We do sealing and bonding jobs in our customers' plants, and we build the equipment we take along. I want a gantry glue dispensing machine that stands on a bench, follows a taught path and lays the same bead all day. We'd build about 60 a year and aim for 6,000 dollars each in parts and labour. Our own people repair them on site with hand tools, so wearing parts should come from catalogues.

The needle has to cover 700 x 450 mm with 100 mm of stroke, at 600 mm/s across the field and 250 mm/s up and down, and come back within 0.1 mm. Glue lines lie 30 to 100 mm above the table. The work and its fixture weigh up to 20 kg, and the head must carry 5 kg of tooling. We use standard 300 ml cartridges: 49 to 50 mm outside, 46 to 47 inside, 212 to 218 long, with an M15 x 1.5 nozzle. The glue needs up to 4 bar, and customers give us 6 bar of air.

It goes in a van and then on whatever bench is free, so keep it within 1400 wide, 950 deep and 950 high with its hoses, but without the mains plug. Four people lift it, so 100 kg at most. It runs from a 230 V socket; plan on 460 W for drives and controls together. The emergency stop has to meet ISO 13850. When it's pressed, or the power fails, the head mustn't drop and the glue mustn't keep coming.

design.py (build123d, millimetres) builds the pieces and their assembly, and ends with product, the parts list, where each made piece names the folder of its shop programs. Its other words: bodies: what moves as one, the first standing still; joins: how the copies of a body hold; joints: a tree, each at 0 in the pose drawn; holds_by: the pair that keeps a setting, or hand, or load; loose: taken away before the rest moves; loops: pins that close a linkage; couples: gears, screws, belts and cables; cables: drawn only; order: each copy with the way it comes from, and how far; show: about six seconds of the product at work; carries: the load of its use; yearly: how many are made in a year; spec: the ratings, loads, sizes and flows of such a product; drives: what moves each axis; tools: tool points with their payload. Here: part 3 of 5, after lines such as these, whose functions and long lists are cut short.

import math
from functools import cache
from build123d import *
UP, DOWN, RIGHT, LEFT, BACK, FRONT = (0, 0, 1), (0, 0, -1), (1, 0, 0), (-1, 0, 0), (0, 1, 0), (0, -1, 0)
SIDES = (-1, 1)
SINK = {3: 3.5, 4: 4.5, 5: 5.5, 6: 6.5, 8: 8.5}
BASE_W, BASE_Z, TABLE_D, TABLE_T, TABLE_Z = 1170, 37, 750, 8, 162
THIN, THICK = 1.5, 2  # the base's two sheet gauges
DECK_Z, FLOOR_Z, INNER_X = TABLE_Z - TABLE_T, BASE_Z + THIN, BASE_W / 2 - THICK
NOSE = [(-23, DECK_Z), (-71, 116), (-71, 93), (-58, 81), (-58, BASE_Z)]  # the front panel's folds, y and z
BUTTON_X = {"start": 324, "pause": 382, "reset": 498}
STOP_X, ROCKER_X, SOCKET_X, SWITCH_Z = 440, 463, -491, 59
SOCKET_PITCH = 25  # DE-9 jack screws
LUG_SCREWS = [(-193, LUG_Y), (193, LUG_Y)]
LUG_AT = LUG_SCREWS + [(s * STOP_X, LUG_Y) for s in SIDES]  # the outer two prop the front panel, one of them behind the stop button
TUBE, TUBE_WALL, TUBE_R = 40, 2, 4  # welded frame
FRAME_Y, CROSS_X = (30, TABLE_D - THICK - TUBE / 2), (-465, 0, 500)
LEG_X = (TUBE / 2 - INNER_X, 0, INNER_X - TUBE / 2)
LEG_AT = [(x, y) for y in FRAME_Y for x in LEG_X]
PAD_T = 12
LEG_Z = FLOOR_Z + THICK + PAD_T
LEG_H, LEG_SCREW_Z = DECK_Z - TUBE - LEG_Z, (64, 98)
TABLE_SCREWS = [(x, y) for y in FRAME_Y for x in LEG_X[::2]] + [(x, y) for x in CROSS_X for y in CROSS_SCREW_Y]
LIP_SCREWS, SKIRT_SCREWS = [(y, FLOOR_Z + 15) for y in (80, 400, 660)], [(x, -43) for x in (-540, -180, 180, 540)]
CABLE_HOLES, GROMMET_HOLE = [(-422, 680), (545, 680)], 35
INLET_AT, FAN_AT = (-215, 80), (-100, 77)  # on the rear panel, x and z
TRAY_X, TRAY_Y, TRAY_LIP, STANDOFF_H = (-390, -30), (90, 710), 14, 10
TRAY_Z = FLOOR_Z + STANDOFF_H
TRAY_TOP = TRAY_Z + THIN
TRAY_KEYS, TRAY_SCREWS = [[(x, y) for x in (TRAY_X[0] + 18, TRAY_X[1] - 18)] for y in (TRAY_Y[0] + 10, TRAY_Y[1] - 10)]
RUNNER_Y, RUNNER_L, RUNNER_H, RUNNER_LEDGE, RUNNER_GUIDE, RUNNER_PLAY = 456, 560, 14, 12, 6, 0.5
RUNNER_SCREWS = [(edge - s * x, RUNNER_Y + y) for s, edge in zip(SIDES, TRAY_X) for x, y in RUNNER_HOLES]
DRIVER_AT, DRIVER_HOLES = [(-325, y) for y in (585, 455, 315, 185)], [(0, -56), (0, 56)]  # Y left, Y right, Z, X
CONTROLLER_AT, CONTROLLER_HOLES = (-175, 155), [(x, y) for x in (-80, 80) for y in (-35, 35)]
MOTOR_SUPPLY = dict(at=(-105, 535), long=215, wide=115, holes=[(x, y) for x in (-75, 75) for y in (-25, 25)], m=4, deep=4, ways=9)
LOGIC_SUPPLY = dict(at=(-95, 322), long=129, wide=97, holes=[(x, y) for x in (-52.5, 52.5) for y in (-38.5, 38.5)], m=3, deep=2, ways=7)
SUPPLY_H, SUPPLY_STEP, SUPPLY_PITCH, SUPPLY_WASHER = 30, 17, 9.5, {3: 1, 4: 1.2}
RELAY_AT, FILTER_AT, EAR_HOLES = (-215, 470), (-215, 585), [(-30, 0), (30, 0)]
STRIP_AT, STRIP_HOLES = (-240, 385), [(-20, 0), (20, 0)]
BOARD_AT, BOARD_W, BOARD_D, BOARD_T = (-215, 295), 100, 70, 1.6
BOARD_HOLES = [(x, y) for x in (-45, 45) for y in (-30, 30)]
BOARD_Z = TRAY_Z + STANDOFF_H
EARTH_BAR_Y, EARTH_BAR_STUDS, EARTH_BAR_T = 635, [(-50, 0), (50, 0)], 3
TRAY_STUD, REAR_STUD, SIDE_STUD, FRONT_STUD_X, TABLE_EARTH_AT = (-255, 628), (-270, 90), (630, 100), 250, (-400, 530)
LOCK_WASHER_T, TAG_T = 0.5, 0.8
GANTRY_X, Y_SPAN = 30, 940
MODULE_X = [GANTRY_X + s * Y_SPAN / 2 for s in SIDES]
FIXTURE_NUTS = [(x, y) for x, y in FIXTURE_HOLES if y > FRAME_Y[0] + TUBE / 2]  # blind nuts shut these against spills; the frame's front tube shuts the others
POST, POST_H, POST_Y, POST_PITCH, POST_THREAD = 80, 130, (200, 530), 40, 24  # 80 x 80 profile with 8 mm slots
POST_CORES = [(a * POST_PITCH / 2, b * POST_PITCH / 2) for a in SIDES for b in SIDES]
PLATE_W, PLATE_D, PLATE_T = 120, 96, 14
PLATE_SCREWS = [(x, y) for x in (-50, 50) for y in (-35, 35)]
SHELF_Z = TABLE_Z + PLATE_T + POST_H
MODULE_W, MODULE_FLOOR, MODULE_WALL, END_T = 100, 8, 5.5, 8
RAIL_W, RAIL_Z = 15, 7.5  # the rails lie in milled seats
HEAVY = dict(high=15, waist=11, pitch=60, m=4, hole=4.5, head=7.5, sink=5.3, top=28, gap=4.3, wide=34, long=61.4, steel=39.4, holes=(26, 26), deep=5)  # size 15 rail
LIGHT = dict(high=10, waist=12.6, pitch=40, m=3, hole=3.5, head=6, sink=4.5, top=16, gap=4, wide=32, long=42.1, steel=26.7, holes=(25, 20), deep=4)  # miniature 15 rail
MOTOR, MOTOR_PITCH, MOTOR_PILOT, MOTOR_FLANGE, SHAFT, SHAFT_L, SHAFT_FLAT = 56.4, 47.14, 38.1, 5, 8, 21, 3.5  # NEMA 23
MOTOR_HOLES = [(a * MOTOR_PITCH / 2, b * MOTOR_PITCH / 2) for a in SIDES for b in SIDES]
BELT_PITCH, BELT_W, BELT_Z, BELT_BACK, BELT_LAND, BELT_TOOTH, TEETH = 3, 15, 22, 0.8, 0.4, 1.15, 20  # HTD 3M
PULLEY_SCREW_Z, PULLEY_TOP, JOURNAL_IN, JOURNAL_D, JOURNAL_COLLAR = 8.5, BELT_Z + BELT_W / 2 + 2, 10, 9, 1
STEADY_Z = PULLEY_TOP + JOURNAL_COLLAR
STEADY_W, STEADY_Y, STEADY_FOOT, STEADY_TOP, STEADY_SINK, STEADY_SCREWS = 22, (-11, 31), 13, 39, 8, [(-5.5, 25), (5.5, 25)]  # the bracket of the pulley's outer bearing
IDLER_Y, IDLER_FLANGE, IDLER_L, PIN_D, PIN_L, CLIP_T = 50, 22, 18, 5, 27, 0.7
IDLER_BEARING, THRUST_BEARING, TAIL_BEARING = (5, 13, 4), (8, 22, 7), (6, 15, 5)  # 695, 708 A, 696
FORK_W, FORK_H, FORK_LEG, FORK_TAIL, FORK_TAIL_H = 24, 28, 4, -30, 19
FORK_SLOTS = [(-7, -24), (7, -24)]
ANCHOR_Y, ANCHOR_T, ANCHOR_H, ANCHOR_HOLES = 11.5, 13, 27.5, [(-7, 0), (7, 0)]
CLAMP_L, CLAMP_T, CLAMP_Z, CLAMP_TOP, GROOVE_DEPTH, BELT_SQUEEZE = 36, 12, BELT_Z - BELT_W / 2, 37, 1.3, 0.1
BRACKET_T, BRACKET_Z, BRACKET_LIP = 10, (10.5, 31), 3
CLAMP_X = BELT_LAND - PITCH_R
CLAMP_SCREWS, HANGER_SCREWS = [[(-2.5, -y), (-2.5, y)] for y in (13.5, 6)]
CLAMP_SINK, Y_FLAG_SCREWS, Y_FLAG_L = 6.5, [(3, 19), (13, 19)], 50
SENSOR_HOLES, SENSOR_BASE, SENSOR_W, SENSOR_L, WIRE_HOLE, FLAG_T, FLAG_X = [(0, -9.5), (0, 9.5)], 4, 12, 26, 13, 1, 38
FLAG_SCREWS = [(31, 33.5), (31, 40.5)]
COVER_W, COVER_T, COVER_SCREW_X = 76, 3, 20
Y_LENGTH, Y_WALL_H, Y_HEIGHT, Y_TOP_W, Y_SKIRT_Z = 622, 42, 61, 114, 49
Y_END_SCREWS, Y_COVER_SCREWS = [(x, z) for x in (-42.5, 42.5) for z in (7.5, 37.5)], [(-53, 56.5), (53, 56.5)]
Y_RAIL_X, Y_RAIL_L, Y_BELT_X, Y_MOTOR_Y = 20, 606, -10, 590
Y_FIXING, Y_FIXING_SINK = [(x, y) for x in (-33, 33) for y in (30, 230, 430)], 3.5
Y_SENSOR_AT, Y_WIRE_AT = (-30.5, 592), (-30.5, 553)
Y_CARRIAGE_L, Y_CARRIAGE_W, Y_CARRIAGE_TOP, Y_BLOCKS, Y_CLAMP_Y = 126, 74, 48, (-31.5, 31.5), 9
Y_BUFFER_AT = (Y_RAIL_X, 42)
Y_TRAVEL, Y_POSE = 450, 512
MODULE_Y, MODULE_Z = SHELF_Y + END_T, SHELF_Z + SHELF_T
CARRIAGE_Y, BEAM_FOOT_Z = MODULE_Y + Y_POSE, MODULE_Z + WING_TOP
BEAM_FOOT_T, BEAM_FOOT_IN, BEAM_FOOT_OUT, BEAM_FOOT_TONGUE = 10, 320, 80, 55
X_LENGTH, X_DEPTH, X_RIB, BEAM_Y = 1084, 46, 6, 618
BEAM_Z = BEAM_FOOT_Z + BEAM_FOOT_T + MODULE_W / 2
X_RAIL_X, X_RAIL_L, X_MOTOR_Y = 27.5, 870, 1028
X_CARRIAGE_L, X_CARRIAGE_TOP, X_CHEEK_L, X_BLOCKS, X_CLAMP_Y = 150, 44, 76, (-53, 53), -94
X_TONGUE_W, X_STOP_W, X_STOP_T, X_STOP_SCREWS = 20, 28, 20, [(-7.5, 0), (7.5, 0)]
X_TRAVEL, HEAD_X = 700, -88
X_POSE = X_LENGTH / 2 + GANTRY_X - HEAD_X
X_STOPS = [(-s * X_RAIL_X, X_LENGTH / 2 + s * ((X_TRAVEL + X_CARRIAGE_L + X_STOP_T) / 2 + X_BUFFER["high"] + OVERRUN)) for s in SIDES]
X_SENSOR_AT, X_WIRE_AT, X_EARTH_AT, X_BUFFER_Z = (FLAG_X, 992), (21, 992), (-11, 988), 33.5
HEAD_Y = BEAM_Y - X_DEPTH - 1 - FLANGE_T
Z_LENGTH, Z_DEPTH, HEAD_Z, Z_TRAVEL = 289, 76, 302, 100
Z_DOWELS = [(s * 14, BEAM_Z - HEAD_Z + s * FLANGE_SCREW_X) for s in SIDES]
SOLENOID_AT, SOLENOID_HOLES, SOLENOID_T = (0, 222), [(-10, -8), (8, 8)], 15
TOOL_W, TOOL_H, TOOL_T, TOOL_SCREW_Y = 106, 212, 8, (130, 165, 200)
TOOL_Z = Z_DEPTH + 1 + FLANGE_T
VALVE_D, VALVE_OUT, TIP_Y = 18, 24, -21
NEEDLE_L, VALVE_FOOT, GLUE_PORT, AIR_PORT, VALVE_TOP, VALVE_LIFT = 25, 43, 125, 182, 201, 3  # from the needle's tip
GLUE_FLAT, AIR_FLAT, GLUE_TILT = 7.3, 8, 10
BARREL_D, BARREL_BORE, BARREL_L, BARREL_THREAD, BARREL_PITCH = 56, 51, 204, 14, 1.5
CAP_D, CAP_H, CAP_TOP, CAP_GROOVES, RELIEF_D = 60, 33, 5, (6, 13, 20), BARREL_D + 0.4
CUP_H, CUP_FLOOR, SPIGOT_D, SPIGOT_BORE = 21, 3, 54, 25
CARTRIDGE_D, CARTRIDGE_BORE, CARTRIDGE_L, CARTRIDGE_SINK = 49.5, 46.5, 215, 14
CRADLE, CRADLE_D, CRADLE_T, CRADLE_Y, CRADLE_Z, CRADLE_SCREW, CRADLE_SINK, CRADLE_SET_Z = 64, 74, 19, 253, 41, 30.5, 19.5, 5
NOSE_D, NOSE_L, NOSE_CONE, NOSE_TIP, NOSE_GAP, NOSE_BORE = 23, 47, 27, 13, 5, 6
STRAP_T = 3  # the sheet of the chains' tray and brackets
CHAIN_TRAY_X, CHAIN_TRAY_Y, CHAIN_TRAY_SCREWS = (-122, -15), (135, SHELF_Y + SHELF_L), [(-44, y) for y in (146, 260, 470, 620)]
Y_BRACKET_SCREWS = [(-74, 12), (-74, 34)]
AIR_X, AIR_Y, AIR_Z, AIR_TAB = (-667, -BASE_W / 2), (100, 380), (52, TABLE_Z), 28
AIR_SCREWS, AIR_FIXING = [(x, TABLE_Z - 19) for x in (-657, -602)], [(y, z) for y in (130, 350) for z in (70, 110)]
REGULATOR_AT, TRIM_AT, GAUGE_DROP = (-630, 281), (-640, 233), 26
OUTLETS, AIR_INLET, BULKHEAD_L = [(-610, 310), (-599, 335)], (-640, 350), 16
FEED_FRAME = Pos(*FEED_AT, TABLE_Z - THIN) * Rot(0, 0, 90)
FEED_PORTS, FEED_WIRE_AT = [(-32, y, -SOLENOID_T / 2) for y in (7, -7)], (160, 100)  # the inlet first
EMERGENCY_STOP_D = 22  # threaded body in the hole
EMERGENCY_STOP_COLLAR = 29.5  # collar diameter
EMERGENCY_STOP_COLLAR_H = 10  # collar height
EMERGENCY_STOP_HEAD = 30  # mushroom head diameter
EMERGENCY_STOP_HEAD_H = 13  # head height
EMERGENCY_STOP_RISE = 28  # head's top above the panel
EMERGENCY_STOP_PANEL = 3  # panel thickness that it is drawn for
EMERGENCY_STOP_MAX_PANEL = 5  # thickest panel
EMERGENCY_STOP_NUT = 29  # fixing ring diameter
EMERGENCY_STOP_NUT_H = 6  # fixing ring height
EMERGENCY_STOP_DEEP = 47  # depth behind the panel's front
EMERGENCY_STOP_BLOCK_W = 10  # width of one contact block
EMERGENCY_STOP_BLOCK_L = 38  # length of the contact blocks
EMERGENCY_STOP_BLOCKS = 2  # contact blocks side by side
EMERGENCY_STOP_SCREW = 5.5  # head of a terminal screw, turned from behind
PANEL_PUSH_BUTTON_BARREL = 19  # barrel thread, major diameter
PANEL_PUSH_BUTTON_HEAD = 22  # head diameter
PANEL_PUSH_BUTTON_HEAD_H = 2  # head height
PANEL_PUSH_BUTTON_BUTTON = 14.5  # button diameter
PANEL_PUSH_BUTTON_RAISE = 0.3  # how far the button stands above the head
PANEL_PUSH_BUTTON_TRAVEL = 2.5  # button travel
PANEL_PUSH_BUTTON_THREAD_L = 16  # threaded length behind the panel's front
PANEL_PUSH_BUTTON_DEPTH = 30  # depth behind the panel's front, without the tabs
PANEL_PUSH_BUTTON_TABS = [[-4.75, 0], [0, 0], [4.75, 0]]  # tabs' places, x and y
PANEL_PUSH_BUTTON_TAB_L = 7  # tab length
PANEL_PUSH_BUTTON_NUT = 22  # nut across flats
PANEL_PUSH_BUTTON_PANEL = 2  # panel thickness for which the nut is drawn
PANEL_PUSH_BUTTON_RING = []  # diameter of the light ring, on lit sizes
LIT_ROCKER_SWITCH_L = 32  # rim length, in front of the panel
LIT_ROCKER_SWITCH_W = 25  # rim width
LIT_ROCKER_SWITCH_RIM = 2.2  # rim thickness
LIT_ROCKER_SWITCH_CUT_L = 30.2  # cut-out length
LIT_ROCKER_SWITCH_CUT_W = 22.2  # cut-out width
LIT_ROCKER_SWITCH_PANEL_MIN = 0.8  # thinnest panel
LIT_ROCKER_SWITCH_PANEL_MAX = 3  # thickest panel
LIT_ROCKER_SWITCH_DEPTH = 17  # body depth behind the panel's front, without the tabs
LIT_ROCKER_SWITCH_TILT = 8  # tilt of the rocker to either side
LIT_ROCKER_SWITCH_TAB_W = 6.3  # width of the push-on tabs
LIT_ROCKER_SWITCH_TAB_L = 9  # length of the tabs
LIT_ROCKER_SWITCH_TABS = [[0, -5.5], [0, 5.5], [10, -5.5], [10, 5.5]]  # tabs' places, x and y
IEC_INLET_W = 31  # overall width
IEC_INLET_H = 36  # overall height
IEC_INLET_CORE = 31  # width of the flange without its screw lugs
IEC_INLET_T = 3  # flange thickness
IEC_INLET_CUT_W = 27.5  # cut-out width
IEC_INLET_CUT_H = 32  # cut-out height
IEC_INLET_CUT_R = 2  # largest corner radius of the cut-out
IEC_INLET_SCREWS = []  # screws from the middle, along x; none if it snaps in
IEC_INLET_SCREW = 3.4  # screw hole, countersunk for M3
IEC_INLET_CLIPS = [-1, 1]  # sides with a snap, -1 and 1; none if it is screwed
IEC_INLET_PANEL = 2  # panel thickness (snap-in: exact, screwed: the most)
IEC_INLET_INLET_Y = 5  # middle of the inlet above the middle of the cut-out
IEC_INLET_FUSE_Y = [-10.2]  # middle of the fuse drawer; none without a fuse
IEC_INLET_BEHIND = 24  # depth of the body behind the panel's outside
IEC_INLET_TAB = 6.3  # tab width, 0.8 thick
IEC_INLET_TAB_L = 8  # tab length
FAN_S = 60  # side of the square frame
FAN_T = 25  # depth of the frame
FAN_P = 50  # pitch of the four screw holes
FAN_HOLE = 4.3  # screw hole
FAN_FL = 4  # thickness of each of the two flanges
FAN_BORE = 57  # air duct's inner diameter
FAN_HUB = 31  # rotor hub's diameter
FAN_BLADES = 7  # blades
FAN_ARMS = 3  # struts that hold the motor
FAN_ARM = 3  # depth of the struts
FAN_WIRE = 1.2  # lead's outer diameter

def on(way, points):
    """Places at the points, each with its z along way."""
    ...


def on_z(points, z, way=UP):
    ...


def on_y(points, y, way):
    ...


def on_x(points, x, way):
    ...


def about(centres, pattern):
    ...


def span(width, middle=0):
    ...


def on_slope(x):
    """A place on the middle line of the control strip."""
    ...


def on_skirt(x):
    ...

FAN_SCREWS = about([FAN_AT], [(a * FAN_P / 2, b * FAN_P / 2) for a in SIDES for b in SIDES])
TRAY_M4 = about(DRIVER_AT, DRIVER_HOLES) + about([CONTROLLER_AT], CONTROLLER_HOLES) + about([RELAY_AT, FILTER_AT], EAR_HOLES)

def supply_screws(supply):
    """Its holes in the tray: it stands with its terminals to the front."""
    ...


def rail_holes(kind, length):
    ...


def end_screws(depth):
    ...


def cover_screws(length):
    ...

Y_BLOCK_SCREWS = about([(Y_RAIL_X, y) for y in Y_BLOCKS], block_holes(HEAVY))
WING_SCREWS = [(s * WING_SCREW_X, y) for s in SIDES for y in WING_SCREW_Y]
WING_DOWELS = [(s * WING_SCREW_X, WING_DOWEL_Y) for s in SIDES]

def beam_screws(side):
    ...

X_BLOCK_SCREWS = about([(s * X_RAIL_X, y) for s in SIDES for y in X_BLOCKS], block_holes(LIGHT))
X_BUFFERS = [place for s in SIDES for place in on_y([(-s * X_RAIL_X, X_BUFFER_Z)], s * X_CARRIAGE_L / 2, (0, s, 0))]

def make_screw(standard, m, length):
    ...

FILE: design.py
def make_emergency_stop_head():
    with BuildPart() as head:
        with Locations((0, 0, EMERGENCY_STOP_RISE - EMERGENCY_STOP_HEAD_H / 2)):
            Cylinder(EMERGENCY_STOP_HEAD / 2, EMERGENCY_STOP_HEAD_H)
        fillet(head.edges().group_by(Axis.Z)[-1], 0.5 * EMERGENCY_STOP_HEAD_H)
        fillet(head.edges().group_by(Axis.Z)[0], 1.5)
        with Locations((0, 0, EMERGENCY_STOP_COLLAR_H - 0.8)):
            Cylinder(0.41 * EMERGENCY_STOP_D, EMERGENCY_STOP_RISE - EMERGENCY_STOP_COLLAR_H - 2, align=(Align.CENTER, Align.CENTER, Align.MIN))
        with BuildSketch(Plane.XY.offset(EMERGENCY_STOP_RISE)):  # arrows that show the way to turn
            for a in (0, 120, 240):
                SlotArc(CenterArc((0, 0), 0.19 * EMERGENCY_STOP_HEAD, a, 60), 0.035 * EMERGENCY_STOP_HEAD)
                with Locations(Location((0.19 * EMERGENCY_STOP_HEAD * math.cos(math.radians(a)), 0.19 * EMERGENCY_STOP_HEAD * math.sin(math.radians(a)), 0), (0, 0, a + 30))):
                    RegularPolygon(0.07 * EMERGENCY_STOP_HEAD, 3)
        extrude(amount=-0.7, mode=Mode.SUBTRACT)
    return head.part


def make_emergency_stop_nut():
    with BuildPart() as nut:
        with Locations((0, 0, -EMERGENCY_STOP_PANEL - EMERGENCY_STOP_NUT_H / 2)):
            Cylinder(EMERGENCY_STOP_NUT / 2, EMERGENCY_STOP_NUT_H)
            with PolarLocations(EMERGENCY_STOP_NUT / 2, 12):
                Cylinder(0.05 * EMERGENCY_STOP_NUT, EMERGENCY_STOP_NUT_H, mode=Mode.SUBTRACT)
            Cylinder(EMERGENCY_STOP_D / 2, EMERGENCY_STOP_NUT_H, mode=Mode.SUBTRACT)
    return nut.part


def make_emergency_stop_contacts():
    top = -EMERGENCY_STOP_MAX_PANEL - EMERGENCY_STOP_NUT_H - 2
    with BuildPart() as contacts:
        with Locations((0, 0, top - 3)):
            Box(EMERGENCY_STOP_COLLAR, EMERGENCY_STOP_COLLAR, 6)  # coupling on the body's end
        fillet(contacts.edges().filter_by(Axis.Z), 2)
        with Locations((0, 0, (top - 6 - EMERGENCY_STOP_DEEP) / 2)):
            with GridLocations(EMERGENCY_STOP_BLOCK_W, 0, EMERGENCY_STOP_BLOCKS, 1):
                Box(EMERGENCY_STOP_BLOCK_W - 0.3, EMERGENCY_STOP_BLOCK_L, EMERGENCY_STOP_DEEP + top - 6)
        with GridLocations(EMERGENCY_STOP_BLOCK_W, EMERGENCY_STOP_BLOCK_L, EMERGENCY_STOP_BLOCKS, 2):
            with Locations((0, 0, 8 - EMERGENCY_STOP_DEEP)):
                Box(4.5, 12, 4.5, mode=Mode.SUBTRACT)  # the wire goes in at the block's end
        with GridLocations(EMERGENCY_STOP_BLOCK_W, EMERGENCY_STOP_BLOCK_L - 10, EMERGENCY_STOP_BLOCKS, 2):
            with Locations((0, 0, -EMERGENCY_STOP_DEEP)):
                Cylinder(EMERGENCY_STOP_SCREW / 2 + 0.5, 6, mode=Mode.SUBTRACT)
            with Locations((0, 0, 2.2 - EMERGENCY_STOP_DEEP)):
                Cylinder(EMERGENCY_STOP_SCREW / 2, 2.4)  # terminal screw, sunk
            with Locations((0, 0, 1 - EMERGENCY_STOP_DEEP)):
                Box(EMERGENCY_STOP_SCREW, 1, 1.6, mode=Mode.SUBTRACT)
    return contacts.part


def make_panel_push_button_body():
    with BuildPart() as body:
        with Locations((0, 0, PANEL_PUSH_BUTTON_HEAD_H / 2)):
            Cylinder(PANEL_PUSH_BUTTON_HEAD / 2, PANEL_PUSH_BUTTON_HEAD_H)
        chamfer(body.edges().sort_by(Axis.Z)[-1], 0.8)
        with Locations((0, 0, -PANEL_PUSH_BUTTON_THREAD_L / 2)):
            Cylinder(PANEL_PUSH_BUTTON_BARREL / 2, PANEL_PUSH_BUTTON_THREAD_L)
        with Locations((0, 0, -PANEL_PUSH_BUTTON_DEPTH / 2)):
            Cylinder(PANEL_PUSH_BUTTON_BARREL / 2 - 1, PANEL_PUSH_BUTTON_DEPTH)  # plastic switch block
        with Locations(*[(x, y, -PANEL_PUSH_BUTTON_DEPTH - PANEL_PUSH_BUTTON_TAB_L / 2) for x, y in PANEL_PUSH_BUTTON_TABS]):
            Box(0.5, 2.2 if PANEL_PUSH_BUTTON_BARREL < 14 else 2.8, PANEL_PUSH_BUTTON_TAB_L)
        with Locations(*[Location((x, y, -PANEL_PUSH_BUTTON_DEPTH - PANEL_PUSH_BUTTON_TAB_L + 2), (0, 90, 0)) for x, y in PANEL_PUSH_BUTTON_TABS]):
            Cylinder(0.6, 1, mode=Mode.SUBTRACT)
        for ring in PANEL_PUSH_BUTTON_RING:  # light ring round the button
            with Locations((0, 0, PANEL_PUSH_BUTTON_HEAD_H)):
                Cylinder(ring / 2, 0.5, mode=Mode.SUBTRACT)
        with Locations((0, 0, PANEL_PUSH_BUTTON_HEAD_H - 2.6 - PANEL_PUSH_BUTTON_TRAVEL)):
            Cylinder(PANEL_PUSH_BUTTON_BUTTON / 2 + 0.1, 9, align=(Align.CENTER, Align.CENTER, Align.MIN), mode=Mode.SUBTRACT)
    return body.part


def make_panel_push_button_button():
    with BuildPart() as button:
        with Locations((0, 0, PANEL_PUSH_BUTTON_HEAD_H - 2.5)):
            Cylinder(PANEL_PUSH_BUTTON_BUTTON / 2, 2.5 + PANEL_PUSH_BUTTON_RAISE, align=(Align.CENTER, Align.CENTER, Align.MIN))
        fillet(button.edges().sort_by(Axis.Z)[-1], 0.25)
    return button.part


def make_panel_push_button_nut():
    with BuildPart() as nut:
        with BuildSketch(Plane.XY.offset(-PANEL_PUSH_BUTTON_PANEL)):
            RegularPolygon(PANEL_PUSH_BUTTON_NUT / 2, 6, major_radius=False)
            Circle(PANEL_PUSH_BUTTON_BARREL / 2 + 0.04, mode=Mode.SUBTRACT)
        extrude(amount=-3)
    return nut.part


def make_lit_rocker_switch_housing():
    with BuildPart() as housing:
        with Locations((0, 0, LIT_ROCKER_SWITCH_RIM / 2)):
            Box(LIT_ROCKER_SWITCH_L, LIT_ROCKER_SWITCH_W, LIT_ROCKER_SWITCH_RIM)
        fillet(housing.edges().filter_by(Axis.Z), 1)
        chamfer(housing.faces().sort_by(Axis.Z)[-1].edges(), 0.5)
        with Locations((0, 0, -LIT_ROCKER_SWITCH_DEPTH / 2)):
            Box(LIT_ROCKER_SWITCH_CUT_L - 0.3, LIT_ROCKER_SWITCH_CUT_W - 0.3, LIT_ROCKER_SWITCH_DEPTH)
        with BuildSketch(Plane.XZ):  # snap wedges at both ends; their slopes take every panel thickness
            end = LIT_ROCKER_SWITCH_CUT_L / 2
            Polygon((end - 0.2, -LIT_ROCKER_SWITCH_PANEL_MIN), (end + 0.1, -LIT_ROCKER_SWITCH_PANEL_MIN), (end + 0.6, -LIT_ROCKER_SWITCH_PANEL_MAX), (end - 0.2, -LIT_ROCKER_SWITCH_DEPTH * 0.65), align=None)
            mirror(about=Plane.YZ)
        extrude(amount=LIT_ROCKER_SWITCH_CUT_W * 0.22, both=True)
        with Locations((0, 0, -2.5 - LIT_ROCKER_SWITCH_L / 10)):  # well for the rocker
            Box(LIT_ROCKER_SWITCH_CUT_L - 2.3, LIT_ROCKER_SWITCH_CUT_W - 1.7, LIT_ROCKER_SWITCH_L, align=(Align.CENTER, Align.CENTER, Align.MIN), mode=Mode.SUBTRACT)
        with Locations(Location((0, 0, LIT_ROCKER_SWITCH_RIM / 2), (90, 0, 0))):
            Cylinder(0.65, LIT_ROCKER_SWITCH_CUT_W - 0.8, mode=Mode.SUBTRACT)  # the rocker's pivots snap in here
        with Locations(*[(x, y, -LIT_ROCKER_SWITCH_DEPTH - LIT_ROCKER_SWITCH_TAB_L / 2) for x, y in LIT_ROCKER_SWITCH_TABS]):
            Box(0.8, LIT_ROCKER_SWITCH_TAB_W, LIT_ROCKER_SWITCH_TAB_L)
        with Locations(*[Location((x, y, -LIT_ROCKER_SWITCH_DEPTH - LIT_ROCKER_SWITCH_TAB_L * 0.6), (0, 90, 0)) for x, y in LIT_ROCKER_SWITCH_TABS]):
            Cylinder(LIT_ROCKER_SWITCH_TAB_W / 7, 2, mode=Mode.SUBTRACT)
    return housing.part


def make_lit_rocker_switch_rocker():
    r, slope = LIT_ROCKER_SWITCH_CUT_L / 2 - 1.3, math.tan(math.radians(LIT_ROCKER_SWITCH_TILT))
    top = LIT_ROCKER_SWITCH_RIM / 2 + 0.3  # height of the V's bottom above the pivot
    with BuildPart() as level:
        with BuildSketch(Plane.XZ):
            Circle(r)
            Polygon((0, top), (r, top + r * slope), (r, -2), (-r, -2), (-r, top + r * slope), align=None, mode=Mode.INTERSECT)
        extrude(amount=LIT_ROCKER_SWITCH_CUT_W / 2 - 1, both=True)
        with Locations(Location((0, 0, 0), (90, 0, 0))):
            Cylinder(0.6, LIT_ROCKER_SWITCH_CUT_W - 0.9)
        with BuildSketch(Plane(Location((0.55 * r, 0, top + 0.55 * r * slope), (0, -LIT_ROCKER_SWITCH_TILT, 0)))):
            Rectangle(r * 0.4, 0.6)  # I: on
        extrude(amount=-0.2, mode=Mode.SUBTRACT)
        with BuildSketch(Plane(Location((-0.55 * r, 0, top + 0.55 * r * slope), (0, LIT_ROCKER_SWITCH_TILT, 0)))):
            Circle(r * 0.2)  # O: off
            Circle(r * 0.2 - 0.5, mode=Mode.SUBTRACT)
        extrude(amount=-0.2, mode=Mode.SUBTRACT)
    with BuildPart() as rocker:
        with Locations(Location((0, 0, LIT_ROCKER_SWITCH_RIM / 2), (0, -LIT_ROCKER_SWITCH_TILT, 0))):
            add(level.part)
    return rocker.part

def make_iec_inlet_inlet():
    floor = IEC_INLET_T - 16.5  # the pins stand on it
    with BuildPart() as inlet:
        with BuildSketch():
            RectangleRounded(IEC_INLET_CORE, IEC_INLET_H, 2)
            for x in IEC_INLET_SCREWS:
                with Locations((x, 0)):
                    Circle(IEC_INLET_W / 2 - abs(x))
            make_hull()
        extrude(amount=IEC_INLET_T)
        with BuildSketch():
            RectangleRounded(IEC_INLET_CUT_W - 0.4, IEC_INLET_CUT_H - 0.4, IEC_INLET_CUT_R + 0.3)
        extrude(amount=-IEC_INLET_BEHIND)
        with BuildSketch(Plane.XY.offset(IEC_INLET_T)):
            with Locations((0, IEC_INLET_INLET_Y)):
                Polygon((-12.3, -8.3), (12.3, -8.3), (12.3, 3.3), (7.3, 8.3), (-7.3, 8.3), (-12.3, 3.3), align=None)
        extrude(amount=-16.5, mode=Mode.SUBTRACT)
        with Locations((-7, IEC_INLET_INLET_Y - 2, floor - 0.5), (7, IEC_INLET_INLET_Y - 2, floor - 0.5), (0, IEC_INLET_INLET_Y + 2, floor - 0.5)):
            Box(2, 4, 15.5, align=(Align.CENTER, Align.CENTER, Align.MIN))
        with Locations((-7, IEC_INLET_INLET_Y - 2, -IEC_INLET_BEHIND), (7, IEC_INLET_INLET_Y - 2, -IEC_INLET_BEHIND), (0, IEC_INLET_INLET_Y + 2, -IEC_INLET_BEHIND)):
            Box(0.8, IEC_INLET_TAB, 2 * IEC_INLET_TAB_L)
        for x in IEC_INLET_SCREWS:
            with Locations((x, 0, IEC_INLET_T)):
                CounterSinkHole(IEC_INLET_SCREW / 2, 3.2)
        for side in IEC_INLET_CLIPS:  # snaps that spring out behind the panel
            with BuildSketch(Plane.XZ):
                Polygon((side * (IEC_INLET_CUT_W / 2 - 0.5), -IEC_INLET_PANEL - 0.1), (side * (IEC_INLET_CUT_W / 2 + 1), -IEC_INLET_PANEL - 0.1), (side * (IEC_INLET_CUT_W / 2 - 0.5), -IEC_INLET_PANEL - 7), align=None)
            extrude(amount=4, both=True)
        for y in IEC_INLET_FUSE_Y:
            with BuildSketch(Plane.XY.offset(IEC_INLET_T)):
                with Locations((0, y)):
                    Rectangle(24, 8)
                    Rectangle(23, 7, mode=Mode.SUBTRACT)
                with Locations((0, y + 3)):
                    Rectangle(7, 2)  # notch to pull the drawer out
            extrude(amount=-1.5, mode=Mode.SUBTRACT)
    return inlet.part


def make_fan_frame():
    with BuildPart() as frame:
        with BuildSketch(Plane.XY, Plane.XY.offset(FAN_T - FAN_FL)):
            RectangleRounded(FAN_S, FAN_S, (FAN_S - FAN_P) * 0.42)
        extrude(amount=FAN_FL)
        with Locations((0, 0, FAN_T / 2)):
            Cylinder(FAN_S / 2 - 0.2, FAN_T)
            Cylinder(FAN_BORE / 2, FAN_T, mode=Mode.SUBTRACT)
        with Locations((0, 0, FAN_ARM / 2)):
            Cylinder(FAN_HUB / 2, FAN_ARM)  # motor's base, with the circuit board inside
        reach = (FAN_BORE + 1 - FAN_HUB) / 2 + 1
        for k in range(FAN_ARMS):
            with Locations(Location((0, 0, 0), (0, 0, 360 / FAN_ARMS * k - 90)) * Location((FAN_HUB / 2 - 1 + reach / 2, 0, FAN_ARM / 2))):
                Box(reach, 2 * FAN_WIRE + 1.4, FAN_ARM)
        with Locations(*[(x, y, FAN_T / 2) for x in (-FAN_P / 2, FAN_P / 2) for y in (-FAN_P / 2, FAN_P / 2)]):
            Cylinder(FAN_HOLE / 2, FAN_T, mode=Mode.SUBTRACT)
        with Locations((0, -FAN_HUB / 2 + 1 - FAN_S / 2, FAN_WIRE / 2)):
            Box(2 * FAN_WIRE + 0.1, FAN_S, FAN_WIRE + 0.1, mode=Mode.SUBTRACT)  # the leads' channel, out through the flange
    return frame.part


def make_fan_rotor():
    low, high = FAN_ARM + 0.4, FAN_T - 0.5
    tall, tip = high - low - 0.8, FAN_BORE / 2 - 0.012 * FAN_S - 0.1
    with BuildPart() as blade:
        for r, lean in ((FAN_HUB / 2 - 0.6, 48), (tip + 2, 28)):
            c, s = math.cos(math.radians(lean)), math.sin(math.radians(lean))
            half = tall / s / 2 * 0.94
            with BuildSketch(Plane((r, 0, (low + high) / 2), (0, c, s), (1, 0, 0))):
                with BuildLine():
                    ThreePointArc((-half, 0), (0, half * 0.14 + 0.5 + FAN_S / 150), (half, 0))
                    ThreePointArc((half, 0), (0, half * 0.14), (-half, 0))
                make_face()
        loft()
        with Locations((0, 0, (low + high) / 2)):
            Cylinder(tip, high - low, mode=Mode.INTERSECT)
    with BuildPart() as rotor:
        with Locations((0, 0, (low + high) / 2)):
            Cylinder(FAN_HUB / 2, high - low)
        fillet(rotor.edges().group_by(Axis.Z)[-1], FAN_HUB * 0.04)
        for k in range(FAN_BLADES):
            add(blade.part.rotate(Axis.Z, 360 / FAN_BLADES * k))
    return rotor.part


# Layout: each copy's place and body, in the order of assembly

PLACES, BODIES, SCREWS = {}, {"base": []}, {}
JOINS, JOINTS, COUPLES, LOOPS = [], [], [], []
HERE = Location()
Y_FRAMES = [Pos(x, MODULE_Y, MODULE_Z) for x in MODULE_X]
X_FRAME = Plane((GANTRY_X + X_LENGTH / 2, BEAM_Y, BEAM_Z), UP, FRONT).location
Z_FRAME = Plane((HEAD_X, HEAD_Y, HEAD_Z), RIGHT, FRONT).location
STOP_FRAME = on_slope(STOP_X) * Pos(0, 0, THIN)
FAN_FRAME = Plane((FAN_AT[0], TABLE_D - THICK, FAN_AT[1]), DOWN, FRONT).location
INLET_FRAME = Plane((INLET_AT[0], TABLE_D, INLET_AT[1]), LEFT, BACK).location
EARTH_BAR = Plane((CROSS_X[1] - TUBE / 2 - 1, EARTH_BAR_Y, DECK_Z - TUBE / 2), BACK, LEFT).location
EARTHS = {"tray": Pos(*TRAY_STUD, TRAY_TOP),
          "front": Plane((FRONT_STUD_X, NOSE[-1][0] + THIN + 1, SWITCH_Z), DOWN, BACK).location,
          "rear": Plane((REAR_STUD[0], TABLE_D - THICK, REAR_STUD[1]), RIGHT, FRONT).location,
          "left": Plane((-INNER_X, *SIDE_STUD), FRONT, RIGHT).location,
          "right": Plane((INNER_X, *SIDE_STUD), BACK, LEFT).location,
          "table": Plane((*TABLE_EARTH_AT, DECK_Z), LEFT, DOWN).location,
          "beam": X_FRAME * Plane((*X_EARTH_AT, 0), BACK, DOWN).location}
TIP = (HEAD_X, HEAD_Y - TOOL_Z - TOOL_T - VALVE_OUT, HEAD_Z + TIP_Y)
BARREL_AT = (HEAD_X - (MODULE_W + CRADLE) / 2, HEAD_Y - CRADLE_Z, HEAD_Z + CRADLE_Y + CRADLE_T + CUP_FLOOR)
CAP_Z, NOSE_Z = BARREL_L + CAP_TOP, -CARTRIDGE_SINK - NOSE_GAP
GLUE_ELBOW = Pos(TIP) * Plane((0, -GLUE_FLAT, GLUE_PORT), LEFT, FRONT).location * Rot(0, 0, GLUE_TILT)
AIR_ELBOW = Pos(TIP) * Plane((0, -AIR_FLAT, AIR_PORT), UP, FRONT).location


def point(frame, *at):
    return [round(v, 3) for v in (frame * Pos(*at)).position]


def heading(frame, way):
    return [round(v, 5) for v in (frame * Pos(way)).position - frame.position]


def put(name, body, frame, places=(HERE,), way=UP, travel=60):
    """Places copies of a piece on a body, and gives the step that fits them."""
    first = len(PLACES.setdefault(name, []))
    PLACES[name] += [frame * place for place in places]
    names = [f"{name}-{k + 1}" for k in range(first, len(PLACES[name]))]
    BODIES.setdefault(body, []).extend(names)
    return {"put": names, "from": heading(frame, way), "travel": travel}


def fasten(name, standard, m, length, body, frame, places):
    SCREWS[name] = (standard, m, length)
    return put(name, body, frame, places, heading(places[0], UP), length + 4)


def unit(*steps):
    """The parts of one bought unit, which go in together, the way of the first."""
    return {**steps[0], "put": [name for step in steps for name in step["put"]]}


def group(name, frame, way, travel, *steps):
    return [{"group": name, "steps": list(steps)}, {"put": ["@" + name], "from": heading(frame, way), "travel": travel}]


def joined(step, how, *others):
    JOINS.extend([name, other, how] for name in step["put"] for other in others)
    return step


def last(name):
    return f"{name}-{len(PLACES[name])}"


def hinge(name, body, frame):
    JOINTS.append({"name": name, "type": "hinge", "on": body, "moves": name, "at": point(frame, 0, 0, 0), "axis": heading(frame, UP)})


def copies(name, piece=None):
    return [place * (piece or make_screw(*SCREWS[name])) for place in PLACES[name]]


def fit_rivet_nuts(m, tube, way, points):
    return joined(put(f"Rivet nut M{m}", "base", HERE, on(way, points), way, 20), "crimp", tube)


def fit_frame():
    """MIG-welded from box section."""
    z = DECK_Z - TUBE / 2
    steps = [put("Long tube", "base", Pos(0, FRAME_Y[0], z)),
             joined(put("Cross tube", "base", HERE, [Pos(x, sum(FRAME_Y) / 2, z) for x in CROSS_X]), "weld", "Long tube-1", "Long tube-2"),
             put("Long tube", "base", Pos(0, FRAME_Y[1], z)),
             joined(put("Panel lug", "base", HERE, [Pos(x, y, DECK_Z - THIN) for x, y in LUG_AT], FRONT), "weld", "Long tube-1"),
             joined(put("Weld stud", "base", EARTH_BAR, on_z(EARTH_BAR_STUDS, -1)), "weld", "Cross tube-2")]
    for x, y in LEG_AT:
        steps.append(joined(put("Leg", "base", Pos(x, y, LEG_Z) * Rot(0, 0, 90 * (x < 0)), way=DOWN), "weld", f"Long tube-{FRAME_Y.index(y) + 1}"))
        steps.append(joined(put("Leg pad", "base", Pos(x, y, LEG_Z - PAD_T), way=DOWN), "weld", last("Leg")))
        for way in [(math.copysign(1, x), 0, 0)] * (x != 0) + [BACK] * (y == FRAME_Y[1]):
            steps.append(fit_rivet_nuts(4, last("Leg"), way, [(x + way[0] * TUBE / 2, y + way[1] * TUBE / 2, z) for z in LEG_SCREW_Z]))
    for x, y in TABLE_SCREWS:
        tube = f"Long tube-{FRAME_Y.index(y) + 1}" if y in FRAME_Y else f"Cross tube-{CROSS_X.index(x) + 1}"
        steps.append(fit_rivet_nuts(6, tube, UP, [(x, y, DECK_Z)]))
    return [*steps,
            put("Earth washer", "base", EARTH_BAR, on_z(EARTH_BAR_STUDS, 0), travel=15),
            put("Earth bar", "base", EARTH_BAR * Pos(0, 0, LOCK_WASHER_T), travel=15),
            put("Earth nut", "base", EARTH_BAR, on_z(EARTH_BAR_STUDS, LOCK_WASHER_T + EARTH_BAR_T), travel=15),
            *group("floor", HERE, DOWN, 60,
                   put("Floor", "base", Pos(0, 0, FLOOR_Z)),
                   joined(put("Clinch nut", "base", HERE, on_z(SKIRT_SCREWS, FLOOR_Z + THICK)), "press", "Floor-1"),
                   *[joined(put("Clinch nut", "base", HERE, on_x(LIP_SCREWS, s * (INNER_X - THICK), (-s, 0, 0)), (-s, 0, 0)), "press", "Floor-1") for s in SIDES],
                   joined(put("Tray standoff", "base", HERE, on_z(TRAY_SCREWS, FLOOR_Z), DOWN), "press", "Floor-1"),
                   joined(put("Keyhole standoff", "base", HERE, on_z(TRAY_KEYS, FLOOR_Z), DOWN), "press", "Floor-1"),
                   put("Tray runner", "base", Pos(0, RUNNER_Y, FLOOR_Z + THICK), [Pos(x, 0) * Rot(0, 0, turn) for x, turn in zip(TRAY_X, (0, 180))]),
                   fasten("Panel screw", "ISO7380", 4, 8, "base", HERE, on_z(RUNNER_SCREWS, FLOOR_Z, DOWN))),
            *[step for k, (x, y) in enumerate(LEG_AT) for step in group(
                f"foot {k + 1}", HERE, DOWN, 60,
                unit(put("Foot", "base", Pos(x, y)), put("Foot pad", "base", Pos(x, y))),
                put("Foot nut", "base", Pos(x, y, FLOOR_Z - 6)))]]


def fit_earth_tag(name, body):
    return [put("Earth washer", body, EARTHS[name], travel=15), put("Earth tag", body, EARTHS[name] * Pos(0, 0, LOCK_WASHER_T), travel=15)]


def fit_earth_nut(name):
    return [*fit_earth_tag(name, "base"), put("Earth nut", "base", EARTHS[name] * Pos(0, 0, LOCK_WASHER_T + TAG_T), travel=15)]


def fit_earth_stud(name, sheet, t):
    return [joined(put("Earth stud", "base", EARTHS[name] * Pos(0, 0, -t), way=DOWN), "press", sheet), *fit_earth_nut(name)]


def fit_earth_screw(name, body):
    return [*fit_earth_tag(name, body), fasten("Earth screw", "ISO4762", 4, 8, body, EARTHS[name], [Pos(0, 0, LOCK_WASHER_T + TAG_T)])]


def supply_frame(supply):
    return Pos(*supply["at"], TRAY_TOP) * Rot(0, 0, -90)


def fit_supply(name, supply, length):
    """With their spring washers, the screws stop short of the depth that the supply allows."""
    m, holes = supply["m"], supply_screws(supply)
    return [unit(put(name, "base", supply_frame(supply)), put(name + " cover", "base", supply_frame(supply))),
            put(name + " washer", "base", HERE, on_z(holes, TRAY_Z, DOWN), DOWN),
            fasten(name + " screw", "ISO7380", m, length, "base", HERE, on_z(holes, TRAY_Z - SUPPLY_WASHER[m], DOWN))]


def fit_electrics():
    """The tray slides in on its runners, under the rear tube, until two keyhole standoffs hold its front edge; two screws hold its rear."""
    top = Pos(0, 0, TRAY_TOP)
    board_holes, strip_holes = about([BOARD_AT], BOARD_HOLES), about([STRIP_AT], STRIP_HOLES)
    return [*group("tray", HERE, BACK, TABLE_D - TRAY_Y[0] + 10,
                   put("Electrical tray", "base", Pos(0, 0, TRAY_Z)),
                   joined(put("Board standoff", "base", HERE, on_z(board_holes, TRAY_Z), DOWN), "press", "Electrical tray-1"),
                   joined(put("Clinch nut", "base", HERE, on_z(TRAY_M4, TRAY_Z, DOWN), DOWN), "press", "Electrical tray-1"),
                   joined(put("Small clinch nut", "base", HERE, on_z(strip_holes, TRAY_Z, DOWN), DOWN), "press", "Electrical tray-1"),
                   *fit_earth_stud("tray", "Electrical tray-1", THIN),
                   *fit_supply("Motor supply", MOTOR_SUPPLY, 6),
                   *fit_supply("Logic supply", LOGIC_SUPPLY, 4),
                   put("Stepper driver", "base", top, [Pos(at) for at in DRIVER_AT]),
                   put("Motion controller", "base", top * Pos(CONTROLLER_AT)),
                   put("Stop relay", "base", top * Pos(RELAY_AT)),
                   put("Mains filter", "base", top * Pos(FILTER_AT)),
                   fasten("Panel screw", "ISO7380", 4, 8, "base", top, on_z(TRAY_M4, 3)),
                   put("Terminal strip", "base", top * Pos(STRIP_AT)),
                   fasten("Strip screw", "ISO4762", 3, 12, "base", top, on_z(strip_holes, 8)),
                   put("Interface board", "base", Pos(*BOARD_AT, BOARD_Z)),
                   fasten("Board screw", "ISO7380", 3, 6, "base", HERE, on_z(board_holes, BOARD_Z + BOARD_T))),
            fasten("Panel screw", "ISO7380", 4, 8, "base", top, on_z(TRAY_SCREWS, 0))]


def fit_panels():
    socket = on_skirt(SOCKET_X)
    leg_screws = [(y, z) for y in FRAME_Y for z in LEG_SCREW_Z]
    hinge("fan", "base", FAN_FRAME)
    return [*group("front", HERE, FRONT, 90,
                   put("Front panel", "base", HERE),
                   joined(put("Weld stud", "base", EARTHS["front"] * Pos(0, 0, -1)), "weld", "Front panel-1"),
                   *fit_earth_nut("front"),
                   *[step for name, x in BUTTON_X.items() for step in (
                       unit(put("Button", "base", on_slope(x)), put("Button cap", name + " button", on_slope(x))),
                       put("Button nut", "base", on_slope(x) * Pos(0, 0, PANEL_PUSH_BUTTON_PANEL - THIN), way=DOWN, travel=40))],
                   put("Stop guard", "base", on_slope(STOP_X)),
                   unit(put("Stop button", "base", STOP_FRAME), put("Stop head", "stop head", STOP_FRAME)),
                   put("Stop nut", "base", STOP_FRAME, way=DOWN, travel=20),
                   put("Stop contacts", "base", STOP_FRAME, way=DOWN, travel=20),
                   unit(joined(put("Power switch", "base", on_skirt(ROCKER_X)), "snap", "Front panel-1"), put("Power rocker", "rocker", on_skirt(ROCKER_X))),
                   put("Pendant socket", "base", socket * Pos(0, 0, -THIN), way=DOWN),
                   put("Jack screw", "base", socket, [Pos(x, 0) for x in span(SOCKET_PITCH)])),
            fasten("Panel screw", "ISO7380", 4, 8, "base", HERE, on_z(LUG_SCREWS, DECK_Z)),
            fasten("Panel screw", "ISO7380", 4, 8, "base", HERE, on_z(SKIRT_SCREWS, BASE_Z, DOWN)),
            *group("rear", HERE, BACK, 70,
                   put("Rear panel", "base", Pos(0, TABLE_D - THICK)),
                   *fit_earth_stud("rear", "Rear panel-1", THICK),
                   joined(put("Mains inlet", "base", INLET_FRAME), "snap", "Rear panel-1"),
                   unit(put("Fan", "base", FAN_FRAME), put("Fan rotor", "fan", FAN_FRAME)),
                   *[put("Fan nut", "base", HERE, on_y(FAN_SCREWS[k:k + 2], TABLE_D - THICK - FAN_FL, FRONT), way, 20) for k, way in ((0, LEFT), (2, RIGHT))],
                   fasten("Fan screw", "ISO7380", 4, 12, "base", HERE, on_y(FAN_SCREWS, TABLE_D, BACK))),
            fasten("Leg screw", "ISO7380", 4, 12, "base", HERE, on_y([(x, z) for x in LEG_X for z in LEG_SCREW_Z], TABLE_D, BACK)),
            *group("left side", HERE, LEFT, 60,
                   put("Left panel", "base", Pos(-BASE_W / 2, 0)),
                   *fit_earth_stud("left", "Left panel-1", THICK),
                   put("Panel grommet", "base", HERE, on_x([FEED_WIRE_AT], -INNER_X - THICK / 2, RIGHT), RIGHT),
                   joined(put("Clinch nut", "base", HERE, on_x(AIR_FIXING, -INNER_X, RIGHT), RIGHT), "press", "Left panel-1")),
            *group("right side", HERE, RIGHT, 60,
                   put("Right panel", "base", Pos(INNER_X, 0)),
                   *fit_earth_stud("right", "Right panel-1", THICK)),
            *[fasten("Leg screw", "ISO7380", 4, 12, "base", HERE, on_x(leg_screws, s * BASE_W / 2, (s, 0, 0))) for s in SIDES],
            *[fasten("Panel screw", "ISO7380", 4, 8, "base", HERE, on_x(LIP_SCREWS, s * BASE_W / 2, (s, 0, 0))) for s in SIDES]]


def fit_air_box():
    top = Pos(0, 0, TABLE_Z)
    return [*group("air box", HERE, LEFT, 60,
                   put("Air box", "base", HERE),
                   *[joined(put("Clinch nut", "base", HERE, on_y(AIR_SCREWS, y - 2 * s * THIN, (0, -s, 0)), (0, -s, 0), 20), "press", "Air box-1") for s, y in zip(SIDES, AIR_Y)],
                   put("Filter regulator", "base", top * Pos(REGULATOR_AT)) | {"path": [[0, 0, -40], [-90, 0, 0]]},
                   put("Filter regulator nut", "base", top * Pos(REGULATOR_AT)),
                   put("Barrel regulator", "base", top * Pos(TRIM_AT)) | {"path": [[0, 0, -30], [-90, 0, 0]]},
                   put("Barrel regulator nut", "base", top * Pos(TRIM_AT)),
                   put("Bulkhead elbow", "base", top, [*[Pos(at) * Rot(0, 0, -90) for at in OUTLETS], Pos(AIR_INLET) * Rot(0, 0, 90)]),
                   put("Bulkhead nut", "base", top, on_z([*OUTLETS, AIR_INLET], -THIN, DOWN), DOWN, 25),
                   put("Feed valve", "base", FEED_FRAME, way=DOWN, travel=40),
                   fasten("Solenoid screw", "ISO7380", 3, 20, "base", FEED_FRAME, on_z(SOLENOID_HOLES, THIN)),
                   put("Feed valve nut", "base", FEED_FRAME, on_z(SOLENOID_HOLES, -SOLENOID_T, DOWN), DOWN, 15),
                   put("Drain grommet", "base", HERE, on_z([REGULATOR_AT], AIR_Z[0] + THIN / 2), DOWN, 20)),
            fasten("Panel screw", "ISO7380", 4, 8, "base", HERE, on_x(AIR_FIXING, AIR_X[1] - THIN, LEFT)),
            put("Air box cover", "base", HERE, way=LEFT, travel=100),
            *[fasten("Panel screw", "ISO7380", 4, 8, "base", HERE, on_y(AIR_SCREWS, y, (0, s, 0))) for s, y in zip(SIDES, AIR_Y)]]


def fit_table():
    steps = [*group("table", HERE, UP, 60,
                    put("Table", "base", Pos(0, 0, DECK_Z)),
                    joined(put("Fixture nut", "base", HERE, on_z(FIXTURE_NUTS, DECK_Z, DOWN), DOWN), "press", "Table-1"),
                    *fit_earth_screw("table", "base")),
             fasten("Table screw", "ISO10642", 6, 25, "base", HERE, on_z(TABLE_SCREWS, TABLE_Z)),
             put("Grommet", "base", HERE, on_z(CABLE_HOLES, TABLE_Z - TABLE_T / 2))]
    for k, at in enumerate(Pos(x, y, TABLE_Z) for x in MODULE_X for y in POST_Y):
        steps += group(f"post {k + 1}", at, UP, 60,
                       put("Post plate", "base", at),
                       put("Post", "base", at * Pos(0, 0, PLATE_T)),
                       fasten("Post screw", "ISO4762", 8, 25, "base", at, on_z(POST_CORES, SINK[8], DOWN)))
        steps.append(fasten("Plate screw", "ISO4762", 6, 16, "base", at, on_z(PLATE_SCREWS, PLATE_T - 6)))
    left, right = [Pos(x, 0, SHELF_Z) for x in MODULE_X]
    return [*steps,
            *group("left shelf", left, UP, 60,
                   put("Shelf", "base", left),
                   put("Chain tray", "base", left, way=DOWN),
                   fasten("Bracket screw", "ISO7380", 4, 10, "base", left, on_z(CHAIN_TRAY_SCREWS, -STRAP_T, DOWN))),
            put("Shelf", "base", right),
            fasten("Post screw", "ISO4762", 8, 25, "base", HERE, on_z(about([(x, y) for x in MODULE_X for y in POST_Y], POST_CORES), MODULE_Z - SINK[8]))]


def fit_rail(axis, kind, length, fixed, moving, frame, at, blocks):
    """The blocks are pushed along the rail for the last screws."""
    rail, runners = put(f"{axis} rail", fixed, frame * Pos(*at, RAIL_Z), travel=90), put(f"{axis} block", moving, frame, [Pos(at[0], y, RAIL_Z) for y in blocks])
    holes = about([at], rail_holes(kind, length))
    covered = [hole for hole in holes if blocks[0] - kind["long"] / 2 - 5 < hole[1] < blocks[1] + kind["long"] / 2 + 5]
    first, then = [fasten(f"{axis} rail screw", "ISO4762", kind["m"], 4 * kind["m"], fixed, frame, on_z(points, RAIL_Z + kind["high"] - kind["sink"]))
                   for points in ([hole for hole in holes if hole not in covered], covered)]
    shift = heading(frame, (0, blocks[0] - blocks[1] - kind["long"] - 10, 0))
    return [unit(rail, runners), first, then | {"aside": dict.fromkeys(runners["put"], shift)}]


def fit_sensor(body, frame, at):
    place = frame * Pos(*at, MODULE_FLOOR)
    return [put("Home sensor", body, place, travel=80), fasten("Sensor screw", "ISO7380", 3, 10, body, place, on_z(SENSOR_HOLES, SENSOR_BASE))]


def fit_belt_drive(name, body, frame, motor_y):
    """Motor and pulley at the far end of the belt's line; idler, fork and draw screw at the near end."""
    # The pulley bracket centres itself on its bearing, and is screwed down while the belt is slack. The belt is then drawn to 75 N a strand:
    # the outer bearing takes 100 N of that pull and the motor's front bearing 50 N, half of what the motor's rated side load puts on it.
    motor, fork, anchor = frame * Pos(0, motor_y), frame * Pos(0, IDLER_Y), frame * Pos(0, ANCHOR_Y)
    rotor, idler, middle = name + " rotor", name + " idler", fork * Pos(0, 0, BELT_Z)
    ends = [middle * Rot(turn, 0, 0) * Pos(0, 0, IDLER_L / 2 - IDLER_BEARING[2]) for turn in (0, 180)]
    hinge(rotor, body, motor)
    hinge(idler, body, middle)
    steady = motor * Pos(0, 0, STEADY_Z)
    return [*group(name + " motor", motor, DOWN, 40,
                   unit(put("Belt motor", body, motor * Rot(0, 0, 90)), put("Belt motor rotor", rotor, motor)),
                   *group(name + " pulley", motor, UP, 40,
                          put("Pulley", rotor, motor),
                          joined(put("Pulley journal", rotor, motor), "press", last("Pulley")),
                          unit(put("Pulley bearing", body, steady), joined(put("Pulley bearing ring", rotor, steady), "press", last("Pulley journal")))),
                   fasten("Pulley screw", "ISO4026", 4, 4, rotor, motor, on_x([(0, PULLEY_SCREW_Z)], SHAFT_FLAT + 4, RIGHT)),
                   fasten("Pulley screw", "ISO4026", 4, 4, rotor, motor, on_y([(0, PULLEY_SCREW_Z)], SHAFT / 2 + 4, BACK))),
            fasten("Motor screw", "ISO4762", 5, 12, body, motor, on_z(MOTOR_HOLES, -MOTOR_FLANGE, DOWN)),
            put("Pulley bracket", body, motor),
            fasten("Anchor screw", "ISO4762", 4, 30, body, motor, on_z(STEADY_SCREWS, STEADY_TOP - STEADY_SINK)),
            *group(name + " tensioner", fork, UP, 60,
                   unit(put("Idler", idler, middle), put("Idler bearing", idler, HERE, ends), put("Idler bearing ring", body, HERE, ends)),
                   put("Idler fork", body, fork, way=FRONT),
                   put("Idler pin", body, middle),
                   put("Idler clip", body, middle * Rot(0, 0, -90), [Pos(0, 0, IDLER_L / 2), Pos(0, 0, -IDLER_L / 2 - CLIP_T)], LEFT, 20)),
            fasten("Fork screw", "ISO4762", 4, 25, body, fork, on_z(FORK_SLOTS, MODULE_FLOOR + FORK_TAIL_H)),
            put("Anchor block", body, anchor),
            fasten("Anchor screw", "ISO4762", 4, 30, body, anchor, on_z(ANCHOR_HOLES, MODULE_FLOOR + ANCHOR_H - SINK[4])),
            fasten("Draw screw", "ISO4762", 4, 25, body, anchor, on_y([(0, BELT_Z)], -ANCHOR_T / 2, FRONT))]


def fit_belt(piece, name, joint, sense, fixed, moving, frame, clamp, *on_bracket):
    """The belt's ends are laid in the bracket, and the clamp is pushed down into their teeth and screwed from above, before the carriage goes on."""
    belt = put(piece, fixed, frame * Pos(0, IDLER_Y, BELT_Z - BELT_W / 2))["put"]
    bracket = put("Belt bracket", moving, clamp)
    steps = [*(group(name + " bracket", frame, UP, 60, bracket, *on_bracket) if on_bracket else [bracket]),
             {"put": belt, "in_place": "wound"},
             put("Belt clamp", moving, clamp),
             fasten("Clamp screw", "ISO4762", 3, 20, moving, clamp, on_z(CLAMP_SCREWS, CLAMP_TOP - CLAMP_SINK))]
    COUPLES.append({"follows": name + " rotor", "drive": joint, "ratio": sense * 360 / (TEETH * BELT_PITCH), "between": [last("Pulley"), last("Belt clamp")], "belt": belt[0]})
    COUPLES.append({"follows": name + " idler", "drive": name + " rotor", "between": [last("Idler"), last("Pulley")], "belt": belt[0]})
    return steps


def fit_y_module(name, frame):
    """The left module is the datum; the right one is clocked parallel to it before its screws are tightened."""
    line, carriage = frame * Pos(Y_BELT_X, 0), frame * Pos(0, Y_POSE)
    clamp = line * Pos(0, Y_POSE + Y_CLAMP_Y)
    flag = clamp * Pos(CLAMP_X - BRACKET_T, 0)
    ends = [frame, frame * Pos(0, Y_LENGTH) * Rot(0, 0, 180)]
    return [*group(name + " module", frame, UP, 100,
                   put("Y body", "base", frame),
                   *fit_rail("Y", HEAVY, Y_RAIL_L, "base", "beam", frame, (Y_RAIL_X, Y_LENGTH / 2), [Y_POSE + y for y in Y_BLOCKS]),
                   *fit_belt_drive(name, "base", line, Y_MOTOR_Y),
                   *fit_sensor("base", frame, Y_SENSOR_AT),
                   put("Lead grommet", "base", frame * Pos(*Y_WIRE_AT, MODULE_FLOOR / 2), way=DOWN),
                   *fit_belt("Y belt", name, "y", -1, "base", "beam", line, clamp,
                             put("Y flag", "beam", flag, way=LEFT),
                             fasten("Flag screw", "ISO7380", 3, 6, "beam", flag, on_x(Y_FLAG_SCREWS, -FLAG_T, LEFT))),
                   *group(name + " carriage", frame, UP, 60,
                          put("Y carriage", "beam", carriage),
                          *[put("Y buffer", "beam", carriage, on_y([Y_BUFFER_AT], s * Y_CARRIAGE_L / 2, (0, s, 0)), (0, s, 0)) for s in SIDES]),
                   fasten("Y block screw", "ISO4762", 4, 12, "beam", carriage, on_z(Y_BLOCK_SCREWS, Y_CARRIAGE_TOP - SINK[4])),
                   # A spanner reaches these under the beam; without them the carriage rolls aside and bares the clamp for a change of belt
                   fasten("Y hanger screw", "ISO4017", 4, 20, "beam", clamp, on_z(HANGER_SCREWS, Y_CARRIAGE_TOP))),
            fasten("Module screw", "ISO4762", 5, 16, "base", frame, on_z(Y_FIXING, MODULE_FLOOR - Y_FIXING_SINK)),
            *[step for end in ends for step in (put("Y end plate", "base", end, way=FRONT),
                                                fasten("Y end screw", "ISO4762", 4, 12, "base", end, on_y(Y_END_SCREWS, SINK[4] - END_T, FRONT)))],
            put("Y cover", "base", frame),
            *[fasten("End screw", "ISO7380", 3, 16, "base", end, on_y(Y_COVER_SCREWS, -END_T, FRONT)) for end in ends]]

def fit_beam():
    frame, carriage = X_FRAME, X_FRAME * Pos(0, X_POSE)
    flag, clamp = carriage * Pos(0, X_CARRIAGE_L / 2), carriage * Pos(0, X_CLAMP_Y)
    left, right = [Pos(x, CARRIAGE_Y, BEAM_FOOT_Z) for x in MODULE_X]
    return [joined(put("Dowel", "beam", left, on_z(WING_DOWELS, -9)), "press", "Y carriage-1"),
            *group("beam", HERE, UP, 60,
                   put("X body", "beam", frame),
                   *[step for s in SIDES for step in fit_rail("X", LIGHT, X_RAIL_L, "beam", "head", frame, (s * X_RAIL_X, X_LENGTH / 2), [X_POSE + y for y in X_BLOCKS])],
                   *fit_belt_drive("x", "beam", frame, X_MOTOR_Y),
                   put("X stop", "beam", frame, [Pos(at) for at in X_STOPS]),
                   fasten("X stop screw", "ISO4762", 5, 40, "beam", frame, on_z(about(X_STOPS, X_STOP_SCREWS), X_CARRIAGE_TOP - SINK[5])),
                   *fit_sensor("beam", frame, X_SENSOR_AT),
                   put("Lead grommet", "beam", frame * Pos(*X_WIRE_AT, MODULE_FLOOR / 2)),
                   *fit_earth_screw("beam", "beam"),
                   *fit_belt("X belt", "x", "x", 1, "beam", "head", frame, clamp),
                   *group("x carriage", frame, UP, 60,
                          put("X carriage", "head", carriage),
                          *[put("X buffer", "head", carriage * place) for place in X_BUFFERS],
                          put("Home flag", "head", flag, way=BACK),
                          fasten("Flag screw", "ISO7380", 3, 6, "head", flag, on_y(FLAG_SCREWS, FLAG_T, BACK)),
                          joined(put("Dowel", "head", Z_FRAME, on_z(Z_DOWELS, -9)), "press", "X carriage-1")),
                   fasten("X block screw", "ISO4762", 3, 20, "head", carriage, on_z(X_BLOCK_SCREWS, X_CARRIAGE_TOP - SINK[3])),
                   fasten("X hanger screw", "ISO4762", 4, 12, "head", clamp, on_z(HANGER_SCREWS, X_CARRIAGE_TOP - SINK[4])),
                   *[step for end in (frame, frame * Pos(0, X_LENGTH) * Rot(0, 0, 180)) for step in (
                       put("X end plate", "beam", end, way=FRONT),
                       fasten("End screw", "ISO7380", 3, 16, "beam", end, on_y(end_screws(X_DEPTH), -END_T, FRONT)))],
                   put("X cover", "beam", frame * Pos(0, 0, X_DEPTH)),
                   fasten("Cover screw", "ISO7380", 3, 10, "beam", frame, on_z(cover_screws(X_LENGTH), X_DEPTH + COVER_T)),
                   put("Left beam foot", "beam", left, way=DOWN),
                   fasten("Beam screw", "ISO4762", 6, 16, "beam", left, on_z(beam_screws(-1), SINK[6], DOWN)),
                   put("Right beam foot", "beam", right, way=DOWN),
                   fasten("Beam screw", "ISO4762", 6, 16, "beam", right, on_z(beam_screws(1), SINK[6], DOWN)),
                   put("Y chain bracket", "beam", left, way=DOWN),
                   fasten("Bracket screw", "ISO7380", 4, 10, "beam", left, on_z(Y_BRACKET_SCREWS, -STRAP_T, DOWN))),
            *[fasten("Wing screw", "ISO4762", 5, 20, "beam", foot, on_z(WING_SCREWS, BEAM_FOOT_T)) for foot in (left, right)]]
